We make hand tools for cable-harness shops and service crews. They need a four-indent ratcheting hand crimper for solid, closed-barrel pin and socket contacts, sizes 20, 16 and 12, on stranded wire.

1. Volume is 4,000 tools a year. Aim for a works cost below €110 and tooling below €40,000.
2. Barrels are up to 3.8 mm across. Shoulders up to 4.6 mm must pass into the tool.
3. The contact standard asks for four double dents at 90 degrees. Allow 2 kN on each side of the barrel.
4. Eight depth settings, 26 to 12 AWG. Go gauges are 0.71, 0.81, 0.91, 0.99, 1.14, 1.32, 1.50 and 1.73 mm; each no-go gauge is 0.13 mm larger.
5. A setting must not change by accident.
6. Once the barrel is marked, the tool must not open before the crimp is complete. It may let go only within the last 0.05 mm of gap, at every setting, and must resist 100 N pulling the handles apart.
7. The heaviest crimp may need no more than 400 N at the middle of the hand. The tool should then open by itself.
8. Squeezing with 500 N on a jammed contact must do no damage.
9. The contact's depth must be adjustable over at least 7 mm, and lock.
10. Our service bench must be able to bring a worn tool back into gauge without new parts.
11. Length is at most 280 mm, for the tool roll, and mass at most 650 g.
12. It is used indoors, with oil and sweaty hands.

We have general machining, presswork, moulding and assembly. Regular suppliers do casting, forging, sintering, laser cutting, heat treatment, grinding, plating, anodising, springs and fasteners.

---

**What the crimp asks of the hand**

Four indenters at 2 kN make 8 kN in all. The tips must open past a 4.6 mm shoulder and close to gaps between 0.71 and 1.86 mm, so each travels a little over 2 mm. The length limit puts the middle of the hand about 170 mm from the head. At 400 N that gives 68 N·m, friction included. A jam at 500 N gives 85 N·m, which sizes the frame and the stop.

**Closing four tips at once**

A cone pushed along the contact's axis could close the tips. At 15 degrees it needs 2.2 / tan 15° = 8.2 mm of stroke, and a linkage to turn the handle's swing into that stroke, around the hole where the wire enters. I choose a ring with four internal cams, made in one piece with the moving handle. It turns about a fixed guide on the contact's axis, and opposite loads cancel inside the ring.

Each cam is an arc of 23 mm radius, centred 6.4 mm off the axis. It moves the tip 5.1 mm per radian at the start, and 3.3 at the stop of the largest setting. There the moment is 8 kN × (3.3 + 0.17 × 17.9) mm = 51 N·m with a friction of 0.17, or 300 N at 170 mm. Friction in the guideways raises my estimate to 340 N.

The price is swing: 33 degrees at the smallest setting. A steeper cam would shorten it and cost hand force.

**Hard where it slides**

An indenter's 5 mm crown presses on the cam along about 7.2 mm, at some 1.3 GPa. The indenters are therefore O1 tool steel at 58 HRC. The lever is 42CrMo4 plate at about 30 HRC, with only cams and bore induction-hardened, so that the ring keeps its shape.

A forged or sintered lever would need its own tool and still need its cams finished. At 4,000 a year I laser-cut the plate and mill the cams, which asks for round inside corners and grinding stock. The guide is turned, drilled, milled, hardened and ground.

Dry cams could need 440 N at the hand, 40 N too much, so they must be greased in service. The guideways are open to the cheeks, and a 2 mm hole through the cover and its cheek stands over each. Grease from a syringe passes the indenter's rounded head to its cam, and working the handles spreads it.

**A folded frame**

The fixed handle is a channel of 2.5 mm aluminium, 5052-H32, with 10 mm between its cheeks. Milling it from solid would waste most of the block. The same channel in steel would weigh about 200 g more and break the mass limit. Steel of 1.5 mm would come close to the limit, and is thinner than the 1.7 mm sink of the M3 screws. A trim and fold die should fit the tooling aim; both cheeks are then drilled and reamed in line.

The guide is 10 mm long and takes the clamping of the four head screws. The ring is 7.8 mm thick, with a 1 mm PET washer on each side, so it keeps 0.2 mm of play.

Two 4 mm dowels, 11 mm from the axis, carry the guide's moment into the cheeks. In a jam each hole sees 85,000 / (2 × 11 × 2) = 1.9 kN. Over 4 × 2.1 mm, past the dowel's chamfer, that is 230 MPa, close to the 250 MPa at which I expect the sheet to yield in bearing.

**One strut for stop and ratchet**

A ratchet sector fixed to the frame would let go at one lever angle. The stop, however, moves by almost 10 degrees between the smallest and largest settings. I put both into a strut inside the channel: a toothed rack pinned to the lever slides in a housing that pivots at the selector. The rack's shoulder meets the housing and ends the stroke. The pawl sits in the same housing, so its release follows the stop.

The rack has 16 teeth of 0.5 mm pitch and a deep notch at each end. The pawl's beak is 5.05 mm long and its pivot stands 4.8 mm from the rack's face, so it cannot swing back until it reaches a notch. It drops 0.05 mm of strut before the stop. One millimetre of strut is about 0.25 mm of gap there, so this is about 0.013 mm of gap.

With 500 N pressed against the stop at the smallest setting, the strut carries 85,000 / 21.2 = 4.0 kN. Rack and housing are 42CrMo4, and the rack is hardened to 52 HRC.

**Eight depths from one eccentric**

A drum with eight ground lands could place each gap in the middle of its band, but it means eight precise faces on every tool. An eccentric is one milled diameter, and the cost aim decides for it. With 2.2 mm of throw it moves the housing's pivot, and 144 degrees of turn cover all eight gaps, from 1.75 to 0.75 mm. The notches are spaced unevenly to suit, up to 2 degrees off the evenly spaced marks.

The dial drops over a fixed 2.5 mm pin. It must lift to turn, and a spring clip through the post above its hub leaves it only 0.4 mm of lift.

**Two pins to set the tool**

The chain from cam to stop is too long to hold the gauge bands by tolerance alone. The rack pin is therefore a slotted eccentric with 0.5 mm of throw, which moves all gaps by about 0.12 mm either way. Its slot is reachable with the handles open, so the service bench can use it. The pawl's pin is a smaller eccentric that trims the release before the strut is fitted.

**Holding the contact**

A screw with a stepped bore stands in a threaded aluminium tube on the head. Its five steps hold the different contacts upright, and a knurled nut jams the thread. On the other side a steel cover funnels the wire in. A barrel set level with the funnel's floor is dented 1.2 to 3.9 mm from its end.

**Grips, finishes and bought parts**

The grips are pressed in nitrile rubber, which stands oil, in simple moulds whose cores draw out. Steel parts are blackened or left bright and oiled; the aluminium body and locator screw are anodised. The M3 screws, dowels, plain pins and the retaining ring are catalogue sizes. Springs come from a coiler.

**Order of assembly**

1. Fix the anchor block in the channel and press in the index pin.
2. Build the strut and trim its release.
3. Load guide, springs and indenters, slip the ring over them, add the washers, and pin the strut to the lever.
4. Slide this group between the cheeks; press in guide dowels and stop pin.
5. Add cover, locator tube and head screws.
6. Pass the selector shaft through the strut from above; add ring, dial, spring, post and clip.
7. Grease the cams through the cover, gauge all settings and turn the rack pin to suit.
8. Fit the locator and the grips.

**Check against the brief**

1. Cost and tooling: not costed; parts, hours, die and moulds must be priced against €110 and €40,000 before release. The folded body, laser-cut lever and single eccentric serve them.
2. Barrel and shoulder: met. The open tips clear 5.2 mm and the bore is 5.6 mm.
3. Dents: the pattern is met, four pairs at 90 degrees. Only the cam contact is worked out at 2 kN; the stress in tips and ring has still to be.
4. Gauges: to be tested. As drawn, all eight gaps lie in their bands, with 0.017 mm as the least margin; error between the cams could use that up, so their tolerances must be worked out first.
5. Locked setting: met. The pin stands 1.5 mm deep in the dial's notch, and the clip allows 0.4 mm of lift.
6. Full cycle: missed by a little. At setting 7 a size 12 barrel can be marked about 0.12 mm a side before the ratchet holds; at setting 8 it is about 0.02 mm. The rack's teeth must start sooner, so that the pawl holds before the tips touch a 3.8 mm barrel; whether the lever must then open wider for the pawl to swing over has to be worked out. The release is met at 0.013 mm of gap when trimmed. I estimate that the pawl holds 135 N; to be tested.
7. Hand force: 340 N estimated when greased; to be tested. Dry cams could need 440 N, which misses; four holes in the cover let them be greased without stripping the head. Self-opening also depends on grease: above a friction of about 0.15 the lever may need a push, and my estimate assumes 0.17, so as drawn this misses. The cams must be steeper toward the stop; that costs hand force and shifts the dial's notches, and both have to be worked out again.
8. Jam: to be tested. The dowel holes are the weak spot, at 230 MPa of an expected 250; thicker dowels have to be worked out before the design is released.
9. Locator: met, 8.5 mm.
10. Service: not yet shown. The pin removes up to 0.12 mm of error common to the four cams, but not error between them; how evenly they wear has to be tested.
11. Size: met, 244 mm and about 550 g.
12. Environment: to be tested. The mechanism has no seals.

One weakness lies outside the list. The open handles span about 147 mm where the fingers lie, too wide for one hand at the start. It comes from the shallow cams and long handles, and stays open: the new cams must shorten the swing, or the buyer must be asked whether two hands may start the stroke. The locator's aluminium threads will also wear sooner than steel ones.

The model below still has the old teeth and cams. I will not release it until both are changed, since each cures a missed target.

design.py (build123d, millimetres) builds the pieces and their assembly, and ends with product, the parts list, where each made piece names the folder of its shop programs. Its other words: bodies: what moves as one, the first standing still; joins: how the copies of a body hold; joints: a tree, each at 0 in the pose drawn; after: joints that move first; holds_by: the pair that keeps a setting, or hand, or load; stops: copies that meet at the end of a range; loops: pins that close a linkage; followers: pushed along until they touch; springs: their two ends; order: each copy with the way it comes from, and how far; show: about six seconds of the product at work; stands: false if it is held, hung or bolted down; comes_out: pulls right out; bends: pressed aside as the other moves; yearly: how many are made in a year; spec: the ratings, loads, sizes and flows of such a product. Part 1 of 2:

FILE: design.py
"""Four-indent ratcheting hand crimper with a screw locator and an eight-step depth selector."""
from math import acos, atan2, cos, degrees, dist, hypot, pi, radians, sin, sqrt

from build123d import *

# z = 0 is the middle of the channel; x runs from the contact's axis along the fixed handle.
# Body
SHEET, BEND_R, INSIDE = 2.5, 2.5, 5
OUTSIDE = INSIDE + SHEET
CHEEK_R, SPINE_Y, SPINE_FROM = 23, -25, 18.5
SPINE_TO = 156  # the spine ends under the grip
FOLD_Y = SPINE_Y + SHEET + BEND_R
RELIEF = 2  # notch where the fold begins
CHEEK_EDGE = [(68.5, 20.5, 14), (96, 5.4, 20), (165, 5.4, 60), (212, -3.6, 2.5), (212, -10, 2.5), (180, FOLD_Y, 30)]  # its end lies under the grip
CHEEK_TAPER = 2
STOP_PIN, STOP_D, STOP_L = (23, 9.8), 3, 14
CHEEK_SCREW, SPINE_SCREW_X, SPINE_PIN_X, SPINE_PIN_D = (89.7, -6.8), 75.6, 66, 4
SPINE_PIN_L = 6
M3, M3_CLEAR, M3_SINK, M3_BUTTON = 3, 3.4, 6.8, 1.65  # ISO 10642 and ISO 7380 screws
ARROW_TIP, ARROW_LONG, ARROW_BARB, MARK_DEEP = 53, 14, (3, 1.3), 0.3

# Head
BOLT_R, BOLT_ANGLE = 14.3, 15
BORE, SPIGOT_D = 5.6, 13
FIT, PRESS = 0.04, 0.02  # clearance off a shaft; a hole that slips on a pin is over size, one that grips it under
GUIDE_D, GUIDE_ANGLE, GUIDE_BOLT_D = 34, 80, 3.4
DOWEL_D, DOWEL_L, DOWEL_R, DOWEL_ANGLE, DOWEL_FLOAT = 4, 16, 11, 40, 0.3  # two dowels locate the guide, one in a hole and one in a slot
WAY_D, SEAT_D, SEAT_R, SLOT_W, SLOT_R, SLOT_CORNER = 3.5, 5.7, 7.5, 6.15, 11.3, 1.6
INDENTER_L, HEAD_L, HEAD_D, HEAD_W, HEAD_FILLET, CROWN_R = 17, 4.5, 7.6, 6, 0.5, 5
TIP_LAND, TIP_ANGLE, TIP_HIGH, TIP_NOTCH = 0.6, 30, 2.7, (1, 0.6)  # two teeth
WASHER_D, WASHER_BORE, WASHER_T, WASHER_SLIT = 44, 33.7, 1, 2  # slit and under size, so that it springs onto the guide and stays there
COVER_D, COVER_T, DISH_D, ENTRY_D, FUNNEL_D = 35, 1.5, 12, 7.5, 11
FLOOR, FLOOR_D, FLOOR_R = 2.5, 11.8, 0.5  # a barrel level with the floor of the cover's funnel is dented about its middle
GREASE_R, GREASE_D = 15.5, 2  # a hole over each guideway leads grease past the indenter's head to its cam

# Lever, drawn along its grip
OPEN, LEVER_T, LEVER_EDGE, RING_R, BACK_RISE = 33.5, 7.8, 0.6, 26.3, 4.3
BACK = [(60, 30.9, 100), (126, 30.9, 200)]
TANG = [(201, 27.6, 4.6), (201, 18, 4.6), (126, 18, 200)]
BELLY = [(79.5, 17.4, 12), (66, 22, 22), (49.5, 14.3, 3.5), (44.5, 17.2, 3)]
EAR = [(36.5, 15.8, 3), (34.5, 5.6, 3.8), (18, 7, 0)]
RACK_PIN, EAR_SLOT_AT, SAW_D = (30.5, 10.5), (35.1, 4.2), 25
STOP_SLOT_W = 3.8
CAM_R, CAM_OFFSET, CAM_LEAD = 23, 6.4, 112  # the cams rise steeply at first and flatten toward the crimp
CAM_CORNER, CAM_WALL, CAM_SPAN = 2.2, 3.8, 19

# Ratchet strut, drawn from the eccentric toward the lever. The rack's shoulder on the housing ends the stroke,
# so the release keeps its place at the stop in every setting.
HOUSING_T, HOUSING_BACK, HOUSING_FRONT, HOUSING_SIDE, HOUSING_CORNER, EYE_R = 9.6, 11, 37, -5, 2.2, 6.6
SPRING_BORE, SPRING_FLOOR = 6.7, 12.5
RACK_T, SLOT_T, RACK_BACK, RACK_FACE, RACK_PLAY, BRIDGE_Y, WINDOW_Y = 4, 4.2, 6.7, 11.5, 0.1, 12.5, 11
RACK_Y, SLEEVE_W = (RACK_BACK + RACK_FACE) / 2, RACK_FACE - RACK_BACK + RACK_PLAY
RACK_EYE, RACK_EYE_R, SHOULDER, SHOULDER_Y, FINGER_L, FINGER_W, RACK_L = (0, 1.7), 3.9, 7, -4.2, 20, 2, 47
TEETH, PITCH, TOOTH_DEEP, RELIEF_DEEP, UNDERCUT = 16, 0.5, 0.22, 1.3, 0.5  # the first click comes as the tips grip the largest barrel
RELEASE = 0.05  # the beak leaves the last tooth so far before the stop
LAND, RACK_TAIL = (14, 21.5), 43  # the pawl swings over in a deep notch at each end of the teeth
PAWL_AT, PAWL_BOSS_R, BEAK, TAIL = (19, 16.3), 2.8, (2.6, 5.05), (4.8, 1.6)
HOOK_X, HOOK_D, NOSE_R, SPRING_PIN, SPRING_PIN_D, SPRING_PIN_L = 3.6, 1, 3, (32.5, PAWL_AT[1]), 2.5, 8

# Two slotted eccentric pins calibrate the tool: diameter of the eccentric, throw, and its direction at mid-range
GAUGE_PIN = (5, 0.5, 247)  # the rack pin, tight in the lever's ear, moves all closed gaps by 0.12 either way
TRIM_PIN = (3.5, 0.25, 150)  # the pawl pin moves the release by 0.5 either way, and is then sealed
DRIVER_SLOT, PIN_LEAD = (1, 1.2), 0.2

# Selector
POST = (69.5, -4.3)
DIAL_D, DIAL_T, HUB_D, HUB_TOP, LIFT = 30.6, 1.5, 9.4, 13.7, 2.3
FIRST_TICK, STEP, TICK = 178, 20, (11.5, 14)
# The dial's turn at its eight notches, for closed gaps of 1.75, 1.60, 1.43, 1.25, 1.09, 0.95, 0.83 and 0.75.
SETTINGS = (0, 24, 44, 64, 83, 101, 120, 144)
INDEX_R, INDEX_D, INDEX_L, NOTCH_R, NOTCH_W = 14.8, 2.5, 14, 14.6, 2.6
OIL_HOLE, CHEEK_HOLE_D = (15.3, 220), 3  # the index pin stands clear in a hole of the same size
THROW, PHASE, ECCENTRIC_D, COLLAR_D, JOURNAL_D = 2.2, 184, 11, 16, 6.5
EYE_PLAY = 0.08  # off the milled eccentric; the return spring keeps the housing's eye on one side of it
COLLAR_Z, SHAFT_END, LEAD_IN = (2.3, 7.4), -9.5, 0.5
E_CLIP_D, E_CLIP_BORE, E_CLIP_T, E_CLIP_MOUTH = 11, 5, 0.7, 4.1  # DIN 6799 5
DRIVE_AF, DRIVE_R, DRIVE_KEY_R, DRIVE_FLOOR = 9, 2, 4.4, 3.8  # one corner of the dial's square is blunter, so it goes in one way only
WELL_D, WELL_FLOOR, SHANK_D, SHANK_TOP, STUB_L = 7, 7.9, 5, 13.3, 5.5
POST_TOP, CLIP_Z, CLIP_HOLE, CLIP_TILT = 18, 14.65, 1.2, 45
CLIP_D, CLIP_TIP, COIL_X, COIL_R, COIL_PITCH, CLIP_LEG = 1.1, 5, -8.6, 3.1, 1.2, 13.3
CLIP_BEND, CLIP_NECK, CLIP_HOOK, CLIP_END, CLIP_OUT = (2.8, 85), 0.7, (2.1, 190), 2, 20
ANCHOR_X, ANCHOR_Y, ANCHOR_T, ANCHOR_EDGE = (60, 80, 94.5), (-18.8, 2.7), 9.9, 2.15  # its foot lies along the spine, chamfered to clear the folds

# Locator
FLANGE_D, FLANGE_T, TUBE_D, TUBE_TOP, TUBE_FILLET = 35, 4, 16, 42, 3
M8, M8_PITCH, M8_DRILL = 8, 1.25, 6.8
TAP_BOTTOM, DRILL_BOTTOM = 17.5, 14
NUT_D, NUT_T, NUT_EDGE = 19.4, 6, 0.7
KNURL_PITCH, KNURL_DEEP = 1, 0.25  # on the lock nut and the knob, DIN 82
KNOB_D, KNOB_FROM, KNOB_TOP, KNOB_R, NECK_L = 9.8, 56.5, 67, 1.8, 2
LOCATOR_TIP, THREAD_FROM, TIP_D, CUP_D = 10.6, 28, 5.4, 5
# The screw's stepped bore holds each contact upright: a size 12 socket, a 16 socket or 12 pin, a 20 socket, a 16 pin, a 20 pin.
NESTS, DRILL_POINT = [(4, 2.5), (2.75, 4.5), (2.1, 7), (1.7, 9), (1.1, 11)], 0.3  # diameter and depth; the point's length per diameter

# Grips: rows of x, near edge, far edge, thickness; corner radii near and far; the slanted mouth
BODY_GRIP = [(96, -26.5, 7.1, 18), (122, -26.9, 7.8, 18), (148, -27.3, 8.8, 18), (172, -25.2, 7.2, 18),
             (194, -20, 3.6, 18), (209, -14.8, 0.2, 18), (215, -12.2, -1.4, 17.6), (218, -9.5, -4.5, 10)]
BODY_GRIP_R, BODY_MOUTH = (5.5, 3.4), ((101, -25), -19)
LEVER_GRIP = [(70, 16.1, 32.2, 10.6), (95, 16.1, 32.3, 10.6), (116, 16.6, 32.3, 10.6), (128, 16.8, 32.2, 10.6), (138, 16.9, 34.4, 12.4),
              (158, 17, 34.2, 12.6), (178, 16.4, 32.8, 12.6), (193, 14.8, 30.8, 12.4), (202, 16, 29.2, 11.6), (205.5, 20.5, 25.5, 6)]
LEVER_GRIP_R, LEVER_MOUTH = (2.8, 2.8), ((84, 16), 25)

# Springs: wire, outer diameter, active coils, free length
INDENTER_SPRING = (0.55, 5.5, 4, 10.2)
RETURN_SPRING = (0.8, 6.5, 21, 51)
PAWL_SPRING = (0.4, 3.4, 10, 9.5)
DIAL_SPRING = (0.5, 6.7, 2.5, 8)


def polar(r, angle, about=(0, 0)):
    return about[0] + r * cos(radians(angle)), about[1] + r * sin(radians(angle))


def bearing(a, b):
    return degrees(atan2(b[1] - a[1], b[0] - a[0]))


PIN_R, PIN_ANGLE = hypot(*RACK_PIN), OPEN + bearing((0, 0), RACK_PIN)
PIN, ECCENTRIC = polar(PIN_R, PIN_ANGLE), polar(THROW, PHASE, POST)
STRUT_OPEN, STRUT_SHUT = sqrt(dist(PIN, ECCENTRIC) ** 2 - RACK_EYE[1] ** 2), HOUSING_FRONT + SHOULDER
STRUT_ANGLE = bearing(ECCENTRIC, PIN) - bearing((-STRUT_OPEN, 0), RACK_EYE)
DIAL_TURN = SETTINGS[-1]
BOLTS = [polar(BOLT_R, BOLT_ANGLE + 90 * k) for k in range(4)]
DOWELS = [polar(DOWEL_R, DOWEL_ANGLE + 180 * k) for k in range(2)]
GREASE = [polar(GREASE_R, GUIDE_ANGLE + 90 * k) for k in range(4)]
INDEX, OIL = polar(INDEX_R, 0, POST), polar(*OIL_HOLE, POST)
GAUGE_AXIS, TRIM_AXIS = polar(-GAUGE_PIN[1], GAUGE_PIN[2], RACK_PIN), polar(-TRIM_PIN[1], TRIM_PIN[2], PAWL_AT)
BEAK_TRAIL = sqrt(BEAK[1] ** 2 + BEAK[0] ** 2 / 4 - (PAWL_AT[1] - RACK_FACE) ** 2)
LAST_TOOTH = STRUT_SHUT - PAWL_AT[0] + BEAK_TRAIL + RELEASE
FIRST_TOOTH = LAST_TOOTH + (TEETH - 1) * PITCH
TOOTH_GAPS = [-LAST_TOOTH - (k + 0.5) * PITCH for k in range(TEETH - 1)]


def swing(dial):
    """How far the lever closes until the rack's shoulder meets the housing, with the dial turned so far."""
    centre = polar(THROW, PHASE + dial, POST)
    reach, strut = hypot(*centre), dist((-STRUT_SHUT, 0), RACK_EYE)
    return PIN_ANGLE - bearing((0, 0), centre) - degrees(acos((reach**2 + PIN_R**2 - strut**2) / (2 * reach * PIN_R)))


def tip_radius(closed):
    """How far an indenter's tip stands from the axis, with the lever closed so far."""
    along, across = polar(CAM_OFFSET, CAM_LEAD + closed)
    return along + sqrt((CAM_R - CROWN_R) ** 2 - across**2) + CROWN_R - INDENTER_L


SWING, TIP_OPEN = swing(DIAL_TURN), tip_radius(0)
HOOKS = (PAWL_AT[0] + HOOK_X + (HOOK_D - PAWL_SPRING[0]) / 2, SPRING_PIN[0] + (SPRING_PIN_D + PAWL_SPRING[0]) / 2)
SPRING_LENGTHS = {"indenter": TIP_OPEN + INDENTER_L - HEAD_L - SEAT_R, "return": STRUT_OPEN - SHOULDER - SPRING_FLOOR,
                  "pawl": HOOKS[1] - HOOKS[0], "dial": SHANK_TOP - WELL_FLOOR}


def rounded(corners):
    """A polygon whose corners are (x, y, radius)."""
    with BuildSketch() as shape:
        with BuildLine():
            Polyline([c[:2] for c in corners], close=True)
        make_face()
        for x, y, r in corners:
            if r:
                fillet(shape.vertices().sort_by_distance((x, y, 0))[0], r)
    return shape.sketch


def turned(profile):
    """A solid of revolution about z from corners (radius, z)."""
    with BuildPart() as solid:
        with BuildSketch(Plane.XZ):
            with BuildLine():
                Polyline(profile, close=True)
            make_face()
        revolve(axis=Axis.Z)
    return solid.part


def groove(a, b, z):
    """The V that an engraving cutter leaves from a to b on the face at z."""
    with BuildPart() as cut:
        with BuildSketch(Plane((*a, z), x_dir=(0, 0, 1), z_dir=(b[0] - a[0], b[1] - a[1], 0))):
            RegularPolygon(MARK_DEEP, 4)
        extrude(amount=dist(a, b))
    return cut.part


def knurl(d):
    """The grooves of a straight knurl round a diameter."""
    with BuildSketch() as grooves:
        with PolarLocations(d / 2, round(pi * d / KNURL_PITCH)):
            RegularPolygon(KNURL_DEEP, 4)
    return grooves.sketch


def journals(pin):
    """The diameters of an eccentric pin's head and tail."""
    return pin[0] + 2 * pin[1], pin[0] - 2 * pin[1]


def cheek_outline():
    notch = SPINE_FROM - RELIEF
    with BuildSketch() as cheek:
        Circle(CHEEK_R)
        add(rounded([(*polar(CHEEK_R, 90 - CHEEK_TAPER), 0), *CHEEK_EDGE, (notch, FOLD_Y, 0), (notch, -CHEEK_R, 2), (0, -CHEEK_R, 0)]))
        with Locations((SPINE_FROM - RELIEF / 2, FOLD_Y)):
            Circle(RELIEF / 2, mode=Mode.SUBTRACT)
    return cheek.sketch


def channel_envelope():
    """The body as if it were solid."""
    with BuildPart() as solid:
        with BuildSketch(Plane.YZ.offset(SPINE_FROM)):
            add(rounded([(FOLD_Y, OUTSIDE, 0), (SPINE_Y, OUTSIDE, BEND_R + SHEET), (SPINE_Y, -OUTSIDE, BEND_R + SHEET), (FOLD_Y, -OUTSIDE, 0)]))
        extrude(amount=SPINE_TO - SPINE_FROM)
        extrude(cheek_outline(), OUTSIDE, both=True)
    return solid.part


ARROW = [((ARROW_TIP - back, POST[1] + side), (ARROW_TIP, POST[1])) for back, side in ((ARROW_LONG, 0), ARROW_BARB, (ARROW_BARB[0], -ARROW_BARB[1]))]


def make_body():
    with BuildPart() as body:
        add(channel_envelope())
        with BuildSketch(Plane.YZ):
            add(rounded([(50, INSIDE, 0), (SPINE_Y + SHEET, INSIDE, BEND_R), (SPINE_Y + SHEET, -INSIDE, BEND_R), (50, -INSIDE, 0)]))
        extrude(amount=250, mode=Mode.SUBTRACT)
        with Locations((SPINE_FROM, 0)):
            Box(60, 60, 2 * INSIDE, align=(Align.MAX, Align.CENTER, Align.CENTER), mode=Mode.SUBTRACT)
        for places, d in (([(0, 0)], SPIGOT_D), (BOLTS, M3_CLEAR), (DOWELS, DOWEL_D - PRESS), ([STOP_PIN], STOP_D - PRESS), ([POST], JOURNAL_D)):
            with Locations(*places):
                Hole(d / 2)
        for place, d in ((POST, COLLAR_D), (INDEX, CHEEK_HOLE_D), (OIL, CHEEK_HOLE_D)):
            with Locations((*place, OUTSIDE)):
                Hole(d / 2, SHEET)
        with Locations(*[(*place, -INSIDE) for place in GREASE]):  # only in the cheek under the cover
            Hole(GREASE_D / 2, SHEET)
        with Locations((*CHEEK_SCREW, OUTSIDE), Plane.XZ.location * Pos(SPINE_SCREW_X, 0, -SPINE_Y)):
            CounterSinkHole(M3_CLEAR / 2, M3_SINK / 2, SHEET + 1, 90)
        with Locations(Plane.XZ.location * Pos(SPINE_PIN_X, 0, -SPINE_Y)):
            Hole(SPINE_PIN_D / 2, SHEET + 1)
        for stroke in ARROW:  # the index that the dial is read by
            add(groove(*stroke, OUTSIDE), mode=Mode.SUBTRACT)
    return body.part


def lever_outline():
    stop_r = hypot(*STOP_PIN)
    start = bearing((0, 0), STOP_PIN) - OPEN + degrees((STOP_SLOT_W - STOP_D) / 2 / stop_r)
    back = polar(RING_R, 90 + BACK_RISE)
    with BuildSketch() as lever:
        Circle(RING_R)
        add(rounded([(*back, 0), (*polar(BACK[0][0], BACK_RISE, back), BACK[0][2]), *BACK[1:], *TANG, *BELLY, *EAR]))
        SlotArc(CenterArc((0, 0), stop_r, start, SWING + 1, mode=Mode.PRIVATE), STOP_SLOT_W, mode=Mode.SUBTRACT)  # the opening stop runs here
        fillet(lever.vertices().sort_by_distance((*polar(stop_r + STOP_SLOT_W / 2, 13), 0))[0], 3)
        fillet(lever.vertices().sort_by_distance((*polar(RING_R, start - 4), 0))[0], 0.8)
    return lever.sketch


def cam_outline(stock=0):
    """The ring's bore with its four cams: each is an arc off centre, which starts at a wall beside the indenter's head."""
    with BuildSketch() as cam:
        with Locations(polar(CAM_OFFSET, -CAM_LEAD)):
            Circle(CAM_R)
        with Locations((0, -CAM_WALL)):
            Rectangle(GUIDE_D, CAM_SPAN, align=Align.MIN, mode=Mode.INTERSECT)
        fillet(cam.vertices().sort_by(Axis.X)[-1], CAM_CORNER)
    with BuildSketch() as bore:
        Circle(GUIDE_D / 2 - stock)
        with PolarLocations(0, 4, GUIDE_ANGLE - OPEN):
            add(cam.sketch)
    return bore.sketch


def make_lever():
    with BuildPart() as lever:
        extrude(lever_outline(), LEVER_T / 2, both=True)
        chamfer(lever.edges().filter_by(Plane.XY), LEVER_EDGE)
        extrude(cam_outline(), LEVER_T, both=True, mode=Mode.SUBTRACT)
        with Locations(EAR_SLOT_AT):
            Cylinder(SAW_D / 2, SLOT_T, mode=Mode.SUBTRACT)
        head, tail = (d - PRESS for d in journals(GAUGE_PIN))
        with Locations((*GAUGE_AXIS, LEVER_T / 2)):
            CounterBoreHole(tail / 2, head / 2, LEVER_T / 2)
    return lever.part


def make_guide():
    r, edge = (GUIDE_D - FIT) / 2, 0.4
    with BuildPart() as guide:
        add(turned([(BORE / 2, edge - FLOOR), (BORE / 2 + edge, -FLOOR), (FLOOR_D / 2, -FLOOR), (FLOOR_D / 2, -INSIDE), (r - edge, -INSIDE),
                    (r, -INSIDE + edge), (r, INSIDE - edge), (r - edge, INSIDE), (BORE / 2, INSIDE)]))
        fillet(guide.edges().filter_by_position(Axis.Z, -FLOOR, -FLOOR).sort_by(SortBy.LENGTH)[-1], FLOOR_R)
        with BuildSketch():
            with PolarLocations(SLOT_R, 4):
                RectangleRounded(r, SLOT_W, SLOT_CORNER, align=(Align.MIN, Align.CENTER))
        extrude(amount=INSIDE, both=True, mode=Mode.SUBTRACT)
        with PolarLocations(SEAT_R, 4), Locations(Rot(0, 90, 0)):  # guideway and drilled spring seat
            CounterSinkHole(WAY_D / 2, SEAT_D / 2, SEAT_R, 118)
        with PolarLocations(BOLT_R, 4, BOLT_ANGLE - GUIDE_ANGLE):
            Hole(GUIDE_BOLT_D / 2)
        with BuildSketch(Plane.XY.rotated((0, 0, DOWEL_ANGLE - GUIDE_ANGLE))):
            with Locations((DOWEL_R, 0)):
                Circle((DOWEL_D + FIT) / 2)
            with Locations((-DOWEL_R, 0)):
                SlotCenterToCenter(DOWEL_FLOAT, DOWEL_D + FIT)
        extrude(amount=INSIDE, both=True, mode=Mode.SUBTRACT)
    return guide.part


def indenter_profile(stock=0):
    shank, neck = (WAY_D - FIT) / 2 + stock, INDENTER_L - HEAD_L
    return [(0, 0), (TIP_HIGH / 2, 0), (shank, 1), (shank, neck), (HEAD_D / 2, neck), (HEAD_D / 2, INDENTER_L), (0, INDENTER_L)]


def make_indenter():
    """Along z from its tip; the two teeth lie along x."""
    flank = polar(4, 90 - TIP_ANGLE, (TIP_LAND / 2, 0))
    crown = INDENTER_L - CROWN_R
    with BuildPart() as indenter:
        add(turned(indenter_profile()))
        fillet(indenter.edges().filter_by(GeomType.CIRCLE).filter_by_position(Axis.Z, INDENTER_L - HEAD_L, INDENTER_L - HEAD_L).sort_by(SortBy.RADIUS)[0], HEAD_FILLET)
        with BuildSketch(Plane.YZ):
            with BuildLine():
                Polyline((TIP_LAND / 2, 0), flank, (HEAD_W / 2, flank[1]), (HEAD_W / 2, crown + sqrt(CROWN_R**2 - HEAD_W**2 / 4)))
                RadiusArc((HEAD_W / 2, crown + sqrt(CROWN_R**2 - HEAD_W**2 / 4)), (0, INDENTER_L), -CROWN_R)
                Polyline((0, INDENTER_L), (0, 0), (TIP_LAND / 2, 0))
            make_face()
            mirror(about=Plane.YZ)
        extrude(amount=HEAD_D, both=True, mode=Mode.INTERSECT)
        Box(TIP_NOTCH[0], HEAD_D, 2 * TIP_NOTCH[1], mode=Mode.SUBTRACT)
    return indenter.part


def make_thrust_washer():
    with BuildPart() as washer:
        Cylinder(WASHER_D / 2, WASHER_T)
        Hole(WASHER_BORE / 2)
        Box(WASHER_D, WASHER_SLIT, WASHER_T, align=(Align.MIN, Align.CENTER, Align.CENTER), mode=Mode.SUBTRACT)
    return washer.part

def cover_profile():
    """z = 0 is the outer face."""
    r, spigot, step, top = COVER_D / 2, SPIGOT_D / 2 - FIT, COVER_T + SHEET - 0.1, COVER_T + OUTSIDE - FLOOR - 0.05
    return [(DISH_D / 2, 0), (r - 0.4, 0), (r, 0.4), (r, COVER_T), (spigot, COVER_T), (spigot, step), (FUNNEL_D / 2, step), (FUNNEL_D / 2, top), (ENTRY_D / 2, top)]


def make_cover():
    with BuildPart() as cover:
        add(turned(cover_profile()))
        for places, d in ((BOLTS, M3_CLEAR), (DOWELS, DOWEL_D + 0.3), (GREASE, GREASE_D)):
            with Locations(*places):
                Hole(d / 2)
    return cover.part

def make_locator_housing():
    r, spigot, top, tube = FLANGE_D / 2, SPIGOT_D / 2 - FIT, OUTSIDE + FLANGE_T, TUBE_D / 2
    with BuildPart() as housing:
        add(turned([(BORE / 2, INSIDE + 0.1), (spigot, INSIDE + 0.1), (spigot, OUTSIDE), (r, OUTSIDE), (r, top - 0.4), (r - 0.4, top), (tube, top),
                    (tube, TUBE_TOP - 0.4), (tube - 0.4, TUBE_TOP), (M8 / 2, TUBE_TOP), (M8 / 2, TAP_BOTTOM),
                    (M8_DRILL / 2, TAP_BOTTOM), (M8_DRILL / 2, DRILL_BOTTOM), (BORE / 2, DRILL_BOTTOM - 0.3)]))
        fillet(housing.edges().filter_by(GeomType.CIRCLE).filter_by_position(Axis.Z, top, top).sort_by(SortBy.RADIUS)[0], TUBE_FILLET)
        with Locations(*[(*p, top) for p in BOLTS]):
            CounterSinkHole(M3 / 2, M3 / 2 + 0.3, counter_sink_angle=90)
    return housing.part


def locator_screw_profile():
    r, knob, neck = M8 / 2, KNOB_D / 2, KNOB_FROM - NECK_L
    return [(0, LOCATOR_TIP + CUP_D / 2), (CUP_D / 2, LOCATOR_TIP), (TIP_D / 2, LOCATOR_TIP),
            (TIP_D / 2, THREAD_FROM), (r - 0.9, THREAD_FROM), (r, THREAD_FROM + 0.9), (r, neck), (r - 0.9, neck), (r - 0.9, KNOB_FROM),
            (knob - 0.5, KNOB_FROM), (knob, KNOB_FROM + 0.5), (knob, KNOB_TOP), (0, KNOB_TOP)]


def make_locator_screw():
    with BuildPart() as screw:
        add(turned(locator_screw_profile()))
        fillet(screw.edges().filter_by(GeomType.CIRCLE).sort_by(Axis.Z)[-1], KNOB_R)
        extrude(Pos(0, 0, KNOB_FROM) * knurl(KNOB_D), KNOB_TOP - KNOB_FROM, mode=Mode.SUBTRACT)
        with Locations((0, 0, LOCATOR_TIP)):
            for d, deep in NESTS:
                add(turned([(0, 0), (d / 2, 0), (d / 2, deep), (0, deep + DRILL_POINT * d)]), mode=Mode.SUBTRACT)
    return screw.part


def make_lock_nut():
    with BuildPart() as nut:
        Cylinder(NUT_D / 2, NUT_T, align=(Align.CENTER, Align.CENTER, Align.MIN))
        chamfer(nut.edges().filter_by(GeomType.CIRCLE), NUT_EDGE)
        extrude(knurl(NUT_D), NUT_T, mode=Mode.SUBTRACT)
        Hole(M8 / 2)
    return nut.part


def housing_outline(corner=HOUSING_CORNER):
    side = PAWL_AT[1] + NOSE_R
    with BuildSketch() as outline:
        add(rounded([(0, -EYE_R, 0), (HOUSING_FRONT, HOUSING_SIDE, 0.5), (HOUSING_FRONT, BRIDGE_Y, 0), (SPRING_PIN[0] + NOSE_R - 0.5, side, NOSE_R),
                     (HOUSING_BACK, side, NOSE_R), (HOUSING_BACK, EYE_R, corner), (0, EYE_R, 0)]))
        Circle(EYE_R)
    return outline.sketch


def make_pawl_housing():
    with BuildPart() as housing:
        extrude(housing_outline(), HOUSING_T / 2, both=True)
        with Locations((HOUSING_BACK, 0, SLOT_T / 2)):  # the eye lies under the selector's collar
            Box(20, 40, 5, align=(Align.MAX, Align.CENTER, Align.MIN), mode=Mode.SUBTRACT)
        with Locations((0, RACK_Y)):
            Box(80, SLEEVE_W, SLOT_T, mode=Mode.SUBTRACT)
        with Locations((0, BRIDGE_Y)):
            Box(80, 10, SLOT_T, align=(Align.CENTER, Align.MIN, Align.CENTER), mode=Mode.SUBTRACT)
        with Locations((PAWL_AT[0], WINDOW_Y + SAW_D / 2)):  # the pawl reaches the rack through this window
            Cylinder(SAW_D / 2, SLOT_T, mode=Mode.SUBTRACT)
        with Locations(Plane.YZ.offset(HOUSING_FRONT)):
            Hole(SPRING_BORE / 2, HOUSING_FRONT - SPRING_FLOOR)
        for place, d in (((0, 0), ECCENTRIC_D), (SPRING_PIN, SPRING_PIN_D - PRESS)):
            with Locations(place):
                Hole(d / 2)
        head, tail = (d + PRESS for d in journals(TRIM_PIN))
        with Locations((*TRIM_AXIS, HOUSING_T / 2)):
            CounterBoreHole(tail / 2, head / 2, HOUSING_T / 2)
    return housing.part


def rack_outline(stock=0):
    """x = 0 is the pin in the lever's ear; the toothed bar and the spring's finger point to -x."""
    low, finger, stop = RACK_FACE - RELIEF_DEEP, FINGER_W / 2, -SHOULDER - stock
    with BuildSketch() as rack:
        add(rounded([(*polar(RACK_EYE_R, -90, RACK_EYE), 0), (*polar(RACK_EYE_R, 90, RACK_EYE), 0), (-6.3, low, 3), (-LAND[0], low, 0),
                     (-LAND[0] - RELIEF_DEEP, RACK_FACE, 0), (-LAND[1] + RELIEF_DEEP, RACK_FACE, 0), (-LAND[1], low, 0),
                     (-LAST_TOOTH + RELIEF_DEEP, low, 0), (-LAST_TOOTH, RACK_FACE, 0), (-FIRST_TOOTH, RACK_FACE, 0), (-FIRST_TOOTH - RELIEF_DEEP, low, 0),
                     (-RACK_TAIL, low, 0), (-RACK_TAIL - RELIEF_DEEP, RACK_FACE, 0), (-RACK_L, RACK_FACE, 0.8), (-RACK_L, RACK_BACK, 0.8),
                     (stop, RACK_BACK, 0), (stop, finger, 0), (-SHOULDER - FINGER_L, finger, 0.8), (-SHOULDER - FINGER_L, -finger, 0.8),
                     (stop, -finger, 0), (stop, SHOULDER_Y, 0), (-4.5, SHOULDER_Y, 2)]))
        with Locations(RACK_EYE):
            Circle(RACK_EYE_R)
        with Locations((-SHOULDER - UNDERCUT, RACK_BACK - UNDERCUT)):  # rounds the bar's root and frees the grinding wheel
            SlotCenterToCenter(2 * UNDERCUT, 2 * UNDERCUT, mode=Mode.SUBTRACT)
    return rack.sketch


def make_rack():
    with BuildPart() as rack:
        with BuildSketch():
            add(rack_outline())
            with Locations(*[(x, RACK_FACE) for x in TOOTH_GAPS]):
                RegularPolygon(TOOTH_DEEP, 4, mode=Mode.SUBTRACT)
        extrude(amount=RACK_T / 2, both=True)
        with Locations(RACK_EYE):
            Hole(GAUGE_PIN[0] / 2)
    return rack.part


def pawl_outline(stock=0):
    with BuildSketch() as pawl:
        Circle(PAWL_BOSS_R)
        Rectangle(BEAK[0] + 2 * stock, BEAK[1] + stock, align=(Align.CENTER, Align.MAX))
        Rectangle(*TAIL, align=(Align.MIN, Align.CENTER))
        fillet([v for v in pawl.vertices() if abs(hypot(v.X, v.Y) - PAWL_BOSS_R) < 0.01], 1.1)
    return pawl.sketch


def make_pawl():
    with BuildPart() as pawl:
        extrude(pawl_outline(), RACK_T / 2, both=True)
        Hole(TRIM_PIN[0] / 2)
        with Locations(Plane.XZ.location * Pos(HOOK_X, 0)):
            Hole(HOOK_D / 2, TAIL[1])
    return pawl.part


def eccentric_pin_profile(pin):
    (head, tail), end = (d / 2 for d in journals(pin)), HOUSING_T / 2
    return [(0, -end), (tail - PIN_LEAD, -end), (tail, PIN_LEAD - end), (tail, SLOT_T / 2), (head, SLOT_T / 2), (head, end), (0, end)]


def eccentric_pin(pin):
    """Head and tail lie on z; the eccentric between them points to +x, as the slot does."""
    with BuildPart() as solid:
        add(turned(eccentric_pin_profile(pin)))
        with Locations((pin[1], 0)):
            Cylinder((pin[0] - FIT) / 2, SLOT_T)
        with Locations((0, 0, HOUSING_T / 2)):
            Box(2 * pin[0], DRIVER_SLOT[0], 2 * DRIVER_SLOT[1], mode=Mode.SUBTRACT)
    return solid.part


def make_rack_pin():
    return eccentric_pin(GAUGE_PIN)


def make_pawl_pin():
    return eccentric_pin(TRIM_PIN)


def anchor_outline():
    (toe, front, back), (foot, far), spine = ANCHOR_X, ANCHOR_Y, SPINE_Y + SHEET
    return rounded([(toe, spine, 0), (back, spine, 0), (back, far, 6), (front, far, 2), (front, foot, 4.5), (toe, foot, 0)])


def make_anchor():
    """Keeps the cheeks apart beside the selector, and holds the index pin."""
    spine = SPINE_Y + SHEET
    with BuildPart() as anchor:
        extrude(anchor_outline(), ANCHOR_T / 2, both=True)
        chamfer(anchor.edges().filter_by(Axis.X).group_by(Axis.Y)[0], ANCHOR_EDGE)
        for place, d in ((INDEX, INDEX_D - PRESS), (CHEEK_SCREW, M3)):
            with Locations(place):
                Hole(d / 2)
        for x, d in ((SPINE_PIN_X, SPINE_PIN_D - PRESS), (SPINE_SCREW_X, M3)):
            with Locations(Plane.XZ.location * Pos(x, 0, -spine)):
                Hole(d / 2, 8)
    return anchor.part


def drive_outline(play=0):
    """The keyed square under the dial, which slides in a pocket of the shaft."""
    a = DRIVE_AF / 2 - play
    return rounded([(a, a, DRIVE_KEY_R - play), *[(x, y, DRIVE_R - play) for x, y in ((-a, a), (-a, -a), (a, -a))]])


def shaft_profile():
    collar, journal, neck, groove_z = (COLLAR_D - FIT) / 2, (JOURNAL_D - FIT) / 2, E_CLIP_BORE / 2, -OUTSIDE - E_CLIP_T
    return [(0, SHAFT_END), (journal - LEAD_IN, SHAFT_END), (journal, SHAFT_END + LEAD_IN), (journal, groove_z), (neck, groove_z),
            (neck, groove_z + 0.8), (journal, groove_z + 0.8), (journal, COLLAR_Z[0]), (collar, COLLAR_Z[0]), (collar, COLLAR_Z[1]), (0, COLLAR_Z[1])]


def make_selector_shaft():
    """Its collar turns in the upper cheek and its journal in the lower."""
    with BuildPart() as shaft:
        with BuildSketch(Plane.XY.offset(COLLAR_Z[0])):
            with Locations(polar(THROW, PHASE)):
                Circle((ECCENTRIC_D - EYE_PLAY) / 2)
        extrude(amount=-HOUSING_T / 2 - COLLAR_Z[0])
        add(turned(shaft_profile()))
        with BuildSketch(Plane.XY.offset(DRIVE_FLOOR)):
            add(drive_outline())
        extrude(amount=OUTSIDE, mode=Mode.SUBTRACT)
        with Locations((0, 0, DRIVE_FLOOR)):
            Hole(M3 / 2, STUB_L + 1)
            Hole(1.25, STUB_L + 3)
    return shaft.part


def dial_profile():
    r, top = DIAL_D / 2, OUTSIDE + DIAL_T
    return [(0, OUTSIDE), (r, OUTSIDE), (r, top - 0.3), (r - 0.3, top), (HUB_D / 2, top), (HUB_D / 2, HUB_TOP), (WELL_D / 2, HUB_TOP),
            (WELL_D / 2, WELL_FLOOR), (0, WELL_FLOOR)]


TICKS = [[polar(r, FIRST_TICK - k * STEP) for r in TICK] for k in range(len(SETTINGS))]
DIAL_BOTTOM, DIAL_BORE = DRIVE_FLOOR + 0.1, SHANK_D + 0.2


def make_dial():
    with BuildPart() as dial:
        add(turned(dial_profile()))
        with BuildSketch(Plane.XY.offset(OUTSIDE)):
            add(drive_outline(FIT))
        extrude(amount=DIAL_BOTTOM - OUTSIDE)
        Hole(DIAL_BORE / 2)
        with BuildSketch():
            with Locations(*[Rot(0, 0, -turn) for turn in SETTINGS]):
                SlotCenterPoint((NOTCH_R + 1, 0), (NOTCH_R, 0), NOTCH_W)
        extrude(amount=HUB_TOP, mode=Mode.SUBTRACT)
        for tick in TICKS:
            add(groove(*tick, OUTSIDE + DIAL_T), mode=Mode.SUBTRACT)
    return dial.part


def post_profile():
    r, neck, head, tip = M3 / 2, WELL_D / 2 - 0.1, HUB_TOP + LIFT, DRIVE_FLOOR - STUB_L
    return [(0, tip), (r - 0.4, tip), (r, tip + 0.4), (r, DRIVE_FLOOR - 1.5), (r - 0.35, DRIVE_FLOOR - 1.5), (r - 0.35, DRIVE_FLOOR),
            (SHANK_D / 2, DRIVE_FLOOR), (SHANK_D / 2, SHANK_TOP), (neck, SHANK_TOP), (neck, head), (HUB_D / 2, head),
            (HUB_D / 2, POST_TOP - 0.5), (HUB_D / 2 - 0.5, POST_TOP), (0, POST_TOP)]


def make_selector_post():
    with BuildPart() as post:
        add(turned(post_profile()))
        with Locations(Plane.YZ.location * Pos(0, CLIP_Z)):
            Hole(CLIP_HOLE / 2)
    return post.part


def make_lock_clip():
    """The straight leg lies on the x axis."""
    with BuildPart() as clip:
        with BuildLine() as wire:
            leg = Line((CLIP_TIP, 0), (COIL_X, 0))
            add(Pos(COIL_X, -COIL_R) * Rot(0, 0, 90) * Edge.make_helix(COIL_PITCH, 1.5 * COIL_PITCH, COIL_R))
        with BuildLine(Plane.XY.offset(1.5 * COIL_PITCH)) as hook:
            front = Line((COIL_X, -2 * COIL_R), (COIL_X + CLIP_LEG, -2 * COIL_R))
            bend = JernArc(front @ 1, front % 1, *CLIP_BEND)
            neck = Line(bend @ 1, bend @ 1 + bend % 1 * CLIP_NECK)
            curl = JernArc(neck @ 1, neck % 1, CLIP_HOOK[0], -CLIP_HOOK[1])
            Line(curl @ 1, curl @ 1 + curl % 1 * CLIP_END)
        with BuildSketch(Plane(leg @ 0, z_dir=leg % 0)):
            Circle(CLIP_D / 2)
        sweep(path=Wire([*wire.edges(), *hook.edges()]))
    return clip.part


def grip_envelope(rows, radii):
    for _ in range(2):  # cutting the corners between the rows blends them
        rows = [rows[0], *[[p + t * (q - p) for p, q in zip(a, b)] for a, b in zip(rows, rows[1:]) for t in (0.25, 0.75)][1:-1], rows[-1]]
    with BuildPart() as solid:
        for x, near, far, thick in rows:
            r0, r1 = (min(r, 0.45 * thick, 0.45 * (far - near)) for r in radii)
            with BuildSketch(Plane.YZ.offset(x)):
                add(rounded([(near, -thick / 2, r0), (far, -thick / 2, r1), (far, thick / 2, r1), (near, thick / 2, r0)]))
        loft()
    return solid.part


def mouth_plane(mouth):
    return Plane((*mouth[0], 0), z_dir=(*polar(1, mouth[1]), 0))


def make_body_grip():
    with BuildPart() as grip:
        add(grip_envelope(BODY_GRIP, BODY_GRIP_R))
        split(bisect_by=mouth_plane(BODY_MOUTH))
        add(channel_envelope(), mode=Mode.SUBTRACT)
    return grip.part


def make_lever_grip():
    with BuildPart() as grip:
        add(grip_envelope(LEVER_GRIP, LEVER_GRIP_R))
        split(bisect_by=mouth_plane(LEVER_MOUTH))
        extrude(lever_outline(), LEVER_T / 2, both=True, mode=Mode.SUBTRACT)
    return grip.part


def coil(spring, length):
    wire, outer = spring[:2]
    return turned([(outer / 2 - wire, 0), (outer / 2, 0), (outer / 2, length), (outer / 2 - wire, length)])


def make_indenter_spring():
    return coil(INDENTER_SPRING, SPRING_LENGTHS["indenter"])


def make_return_spring():
    return coil(RETURN_SPRING, SPRING_LENGTHS["return"])


def make_pawl_spring():
    return coil(PAWL_SPRING, SPRING_LENGTHS["pawl"])


def make_dial_spring():
    return coil(DIAL_SPRING, SPRING_LENGTHS["dial"])


def make_dowel(d, length):
    """ISO 2338, or ISO 8734 if hardened"""
    r, edge = d / 2, d / 10
    return turned([(0, 0), (r - edge, 0), (r, edge), (r, length - edge), (r - edge, length), (0, length)])


def make_e_clip():
    with BuildPart() as clip:
        Cylinder(E_CLIP_D / 2, E_CLIP_T, align=(Align.CENTER, Align.CENTER, Align.MIN))
        Hole(E_CLIP_BORE / 2)
        Box(E_CLIP_D, E_CLIP_MOUTH, 2 * E_CLIP_T, align=(Align.MIN, Align.CENTER, Align.CENTER), mode=Mode.SUBTRACT)
    return clip.part


def make_m3_screw(head, socket_floor):
    with BuildPart() as screw:
        add(turned(head))
        with BuildSketch(Plane.XY.offset(socket_floor)):
            RegularPolygon(1, 6, major_radius=False)
        extrude(amount=2, mode=Mode.SUBTRACT)
    return screw.part


def make_head_screw():
    # ISO 7380 M3 x 20; the head lies underneath
    return make_m3_screw([(0, -20), (1.15, -20), (1.5, -19.65), (1.5, 0), (2.85, 0), (2.85, 0.25), (2.6, 0.66), (2, 1.25), (1.25, M3_BUTTON), (0, M3_BUTTON)], 0.6)


def make_anchor_screw():
    # ISO 10642 M3 x 6
    return make_m3_screw([(0, -6), (1.2, -6), (1.5, -5.7), (1.5, -1.86), (3.36, 0), (0, 0)], -1.1)


MID = OUTSIDE + COVER_T + M3_BUTTON
TOOL = Pos(0, 0, MID)
LEVER, GUIDE, SELECTOR = TOOL * Rot(0, 0, OPEN), TOOL * Rot(0, 0, GUIDE_ANGLE), TOOL * Pos(*POST)
STRUT, WAYS = TOOL * Pos(*ECCENTRIC) * Rot(0, 0, STRUT_ANGLE), [GUIDE * Rot(0, 0, 90 * k) for k in range(4)]
ALONG_X, SPINE, CLIP = Rot(0, 90, 0), TOOL * Pos(0, SPINE_Y) * Rot(90, 0, 0), SELECTOR * Pos(0, 0, CLIP_Z) * Rot(CLIP_TILT, 0, 0)

if __name__ == "__main__":
    indenter, indenter_spring, washer = make_indenter(), make_indenter_spring(), make_thrust_washer()
    head_screw, anchor_screw = make_head_screw(), make_anchor_screw()
    guide_dowel = make_dowel(DOWEL_D, DOWEL_L)
    assembly = Compound(children=[
        TOOL * make_body(),  # Body-1
        TOOL * make_body_grip(),  # Body grip-1
        LEVER * make_lever(),  # Lever-1
        LEVER * make_lever_grip(),  # Lever grip-1
        GUIDE * make_guide(),  # Guide-1
        *[way * Pos(TIP_OPEN, 0) * ALONG_X * indenter for way in WAYS],  # Indenter
        *[way * Pos(SEAT_R, 0) * ALONG_X * indenter_spring for way in WAYS],  # Indenter spring
        *[TOOL * Pos(0, 0, side * (INSIDE - WASHER_T / 2)) * washer for side in (-1, 1)],  # Thrust washer
        *[TOOL * Pos(*place, OUTSIDE - DOWEL_L) * guide_dowel for place in DOWELS],  # Guide dowel
        TOOL * Pos(0, 0, -OUTSIDE - COVER_T) * make_cover(),  # Cover-1
        *[TOOL * Pos(*place, -OUTSIDE - COVER_T) * Rot(180, 0, 0) * head_screw for place in BOLTS],  # Head screw
        TOOL * make_locator_housing(),  # Locator housing-1
        TOOL * make_locator_screw(),  # Locator screw-1
        TOOL * Pos(0, 0, TUBE_TOP) * make_lock_nut(),  # Lock nut-1
        TOOL * Pos(*STOP_PIN, -STOP_L / 2) * make_dowel(STOP_D, STOP_L),  # Stop pin-1
        STRUT * make_pawl_housing(),  # Pawl housing-1
        STRUT * Pos(STRUT_OPEN, 0) * make_rack(),  # Rack-1
        LEVER * Pos(*GAUGE_AXIS) * Rot(0, 0, GAUGE_PIN[2]) * make_rack_pin(),  # Rack pin-1
        STRUT * Pos(SPRING_FLOOR, 0) * ALONG_X * make_return_spring(),  # Return spring-1
        STRUT * Pos(*PAWL_AT) * make_pawl(),  # Pawl-1
        STRUT * Pos(*TRIM_AXIS) * Rot(0, 0, TRIM_PIN[2]) * make_pawl_pin(),  # Pawl pin-1
        STRUT * Pos(*SPRING_PIN, -SPRING_PIN_L / 2) * make_dowel(SPRING_PIN_D, SPRING_PIN_L),  # Pawl spring pin-1
        STRUT * Pos(HOOKS[0], PAWL_AT[1]) * ALONG_X * Rot(0, 0, 90) * make_pawl_spring(),  # Pawl spring-1
        TOOL * make_anchor(),  # Anchor-1
        TOOL * Pos(*CHEEK_SCREW, OUTSIDE) * anchor_screw,  # Anchor screw-1
        SPINE * Pos(SPINE_SCREW_X, 0) * anchor_screw,  # Anchor screw-2
        SPINE * Pos(SPINE_PIN_X, 0, -SPINE_PIN_L) * make_dowel(SPINE_PIN_D, SPINE_PIN_L),  # Anchor pin-1
        SELECTOR * make_selector_shaft(),  # Selector shaft-1
        SELECTOR * Pos(0, 0, -OUTSIDE - E_CLIP_T) * make_e_clip(),  # Retaining ring-1
        SELECTOR * make_dial(),  # Dial-1
        SELECTOR * Pos(0, 0, WELL_FLOOR) * make_dial_spring(),  # Dial spring-1
        SELECTOR * make_selector_post(),  # Selector post-1
        CLIP * make_lock_clip(),  # Lock clip-1
        TOOL * Pos(*INDEX, -INSIDE) * make_dowel(INDEX_D, INDEX_L),  # Index pin-1
    ])


def at(place, x=0, y=0, z=0):
    return list((place * Pos(x, y, z)).position)


def made(name, material, finish, **more):
    return {name: {"folder": name.lower().replace(" ", "_"), "material": material, "finish": finish, **more}}


def hardened_dowel(d, length, finish="steel"):
    return {"bought": f"hardened dowel pin ISO 8734 {d} x {length}", "material": "bearing steel 100Cr6", "finish": finish}


def thread(male, d, pitch, z0, z1):
    return {"male": male, "d": d, "pitch": pitch, "from": [0, 0, z0], "to": [0, 0, z1]}


def put(names, way, travel, **more):
    return {"put": names.split(", "), "from": way, "travel": travel, **more}


UP, DOWN, BLACK, BLUED = [0, 0, 1], [0, 0, -1], "blackened steel", "#444b57 blued steel"
OUTWARD = [[*polar(1, GUIDE_ANGLE + 90 * k), 0] for k in range(4)]
TO_LEVER, TO_SPINE = [*polar(1, STRUT_ANGLE), 0], [*polar(1, STRUT_ANGLE + 90), 0]
TRAVEL = TIP_OPEN - tip_radius(SWING)
NUT_RUN, LOCATOR_OUT = (KNOB_FROM - TUBE_TOP - NUT_T) / M8_PITCH * 360, (TUBE_TOP - LOCATOR_TIP + 1) / M8_PITCH * 360

product = {
    "name": "Four-indent ratcheting hand crimper",
    "yearly": 4000,
    "stands": False,
    "pieces": {
        **made("Body", "aluminium 5052-H32", "#4f5866 anodised aluminium"),
        **made("Body grip", "rubber NBR", "black rubber"),
        **made("Lever", "alloy steel 42CrMo4", BLACK),
        **made("Lever grip", "rubber NBR", "black rubber"),
        **made("Guide", "alloy steel 42CrMo4", BLACK),
        **made("Indenter", "tool steel O1", "steel"),
        **made("Thrust washer", "PET", "black plastic", flexible=True),
        **made("Cover", "free-cutting steel 11SMnPb30", BLACK),
        **made("Locator housing", "aluminium 6061-T6", "aluminium", threads=[thread(False, M8, M8_PITCH, TUBE_TOP, TAP_BOTTOM)]),
        **made("Locator screw", "aluminium 6061-T6", "#1f5a2a anodised aluminium", threads=[thread(True, M8, M8_PITCH, THREAD_FROM, KNOB_FROM - NECK_L)]),
        **made("Lock nut", "aluminium 6061-T6", "aluminium", threads=[thread(False, M8, M8_PITCH, 0, NUT_T)]),
        **made("Pawl housing", "alloy steel 42CrMo4", BLACK),
        **made("Rack", "alloy steel 42CrMo4", BLACK),
        **made("Pawl", "tool steel O1", BLACK),
        **made("Rack pin", "alloy steel 42CrMo4", BLACK),
        **made("Pawl pin", "alloy steel 42CrMo4", BLACK),
        **made("Anchor", "steel C45", BLACK),
        **made("Selector shaft", "alloy steel 42CrMo4", BLACK, threads=[thread(False, M3, 0.5, DRIVE_FLOOR, DRIVE_FLOOR - STUB_L - 1)]),
        **made("Dial", "free-cutting steel 11SMnPb30", BLACK),
        **made("Selector post", "free-cutting steel 11SMnPb30", BLACK, threads=[thread(True, M3, 0.5, DRIVE_FLOOR - STUB_L, DRIVE_FLOOR - 1.5)]),
        **made("Lock clip", "stainless spring steel 301", "stainless steel", flexible=True),
        **made("Indenter spring", "spring steel", "steel"),
        **made("Return spring", "spring steel", "steel"),
        **made("Pawl spring", "spring steel", "steel"),
        **made("Dial spring", "spring steel", "steel"),
        "Head screw": {"bought": "ISO7380 M3x20", "finish": BLACK},
        "Anchor screw": {"bought": "ISO10642 M3x6", "finish": BLACK},
        "Guide dowel": {"bought": f"ISO2338 {DOWEL_D}x{DOWEL_L}"},
        "Stop pin": hardened_dowel(STOP_D, STOP_L, BLUED),
        "Pawl spring pin": hardened_dowel(SPRING_PIN_D, SPRING_PIN_L),
        "Anchor pin": {"bought": "ISO2338 4x6", "finish": BLUED},
        "Index pin": hardened_dowel(INDEX_D, INDEX_L, BLACK),
        "Retaining ring": {"bought": "DIN6799 5", "finish": BLACK},
    },
    "bodies": {
        "frame": ["Body-1"],
        "lever": ["Lever-1", "Lever grip-1", "Rack pin-1"],
        "selector": ["Selector shaft-1", "Selector post-1", "Retaining ring-1"],
        "dial": ["Dial-1"],
        "clip": ["Lock clip-1"],
        "housing": ["Pawl housing-1", "Pawl pin-1", "Pawl spring pin-1"],
        "rack": ["Rack-1"],
        "pawl": ["Pawl-1"],
        "locator": ["Locator screw-1"],
        "nut": ["Lock nut-1"],
        **{f"indenter {k}": [f"Indenter-{k}"] for k in (1, 2, 3, 4)},
    },
    "joins": [
        ["Body grip-1", "Body-1", "glue"], ["Lever grip-1", "Lever-1", "glue"],
        ["Selector post-1", "Selector shaft-1", "glue"],  # thread-locker, as on the head and anchor screws
        ["Stop pin-1", "Body-1", "press"], ["Index pin-1", "Anchor-1", "press"], ["Anchor pin-1", "Anchor-1", "press"],
        *[[f"Guide dowel-{k}", "Body-1", "press"] for k in (1, 2)], ["Rack pin-1", "Lever-1", "press"],
        *[[f"Thrust washer-{k}", "Guide-1", "clamp"] for k in (1, 2)],
        ["Pawl pin-1", "Pawl housing-1", "glue"],  # retaining compound, once the release is trimmed
        ["Pawl spring pin-1", "Pawl housing-1", "press"], ["Retaining ring-1", "Selector shaft-1", "snap"],
    ],
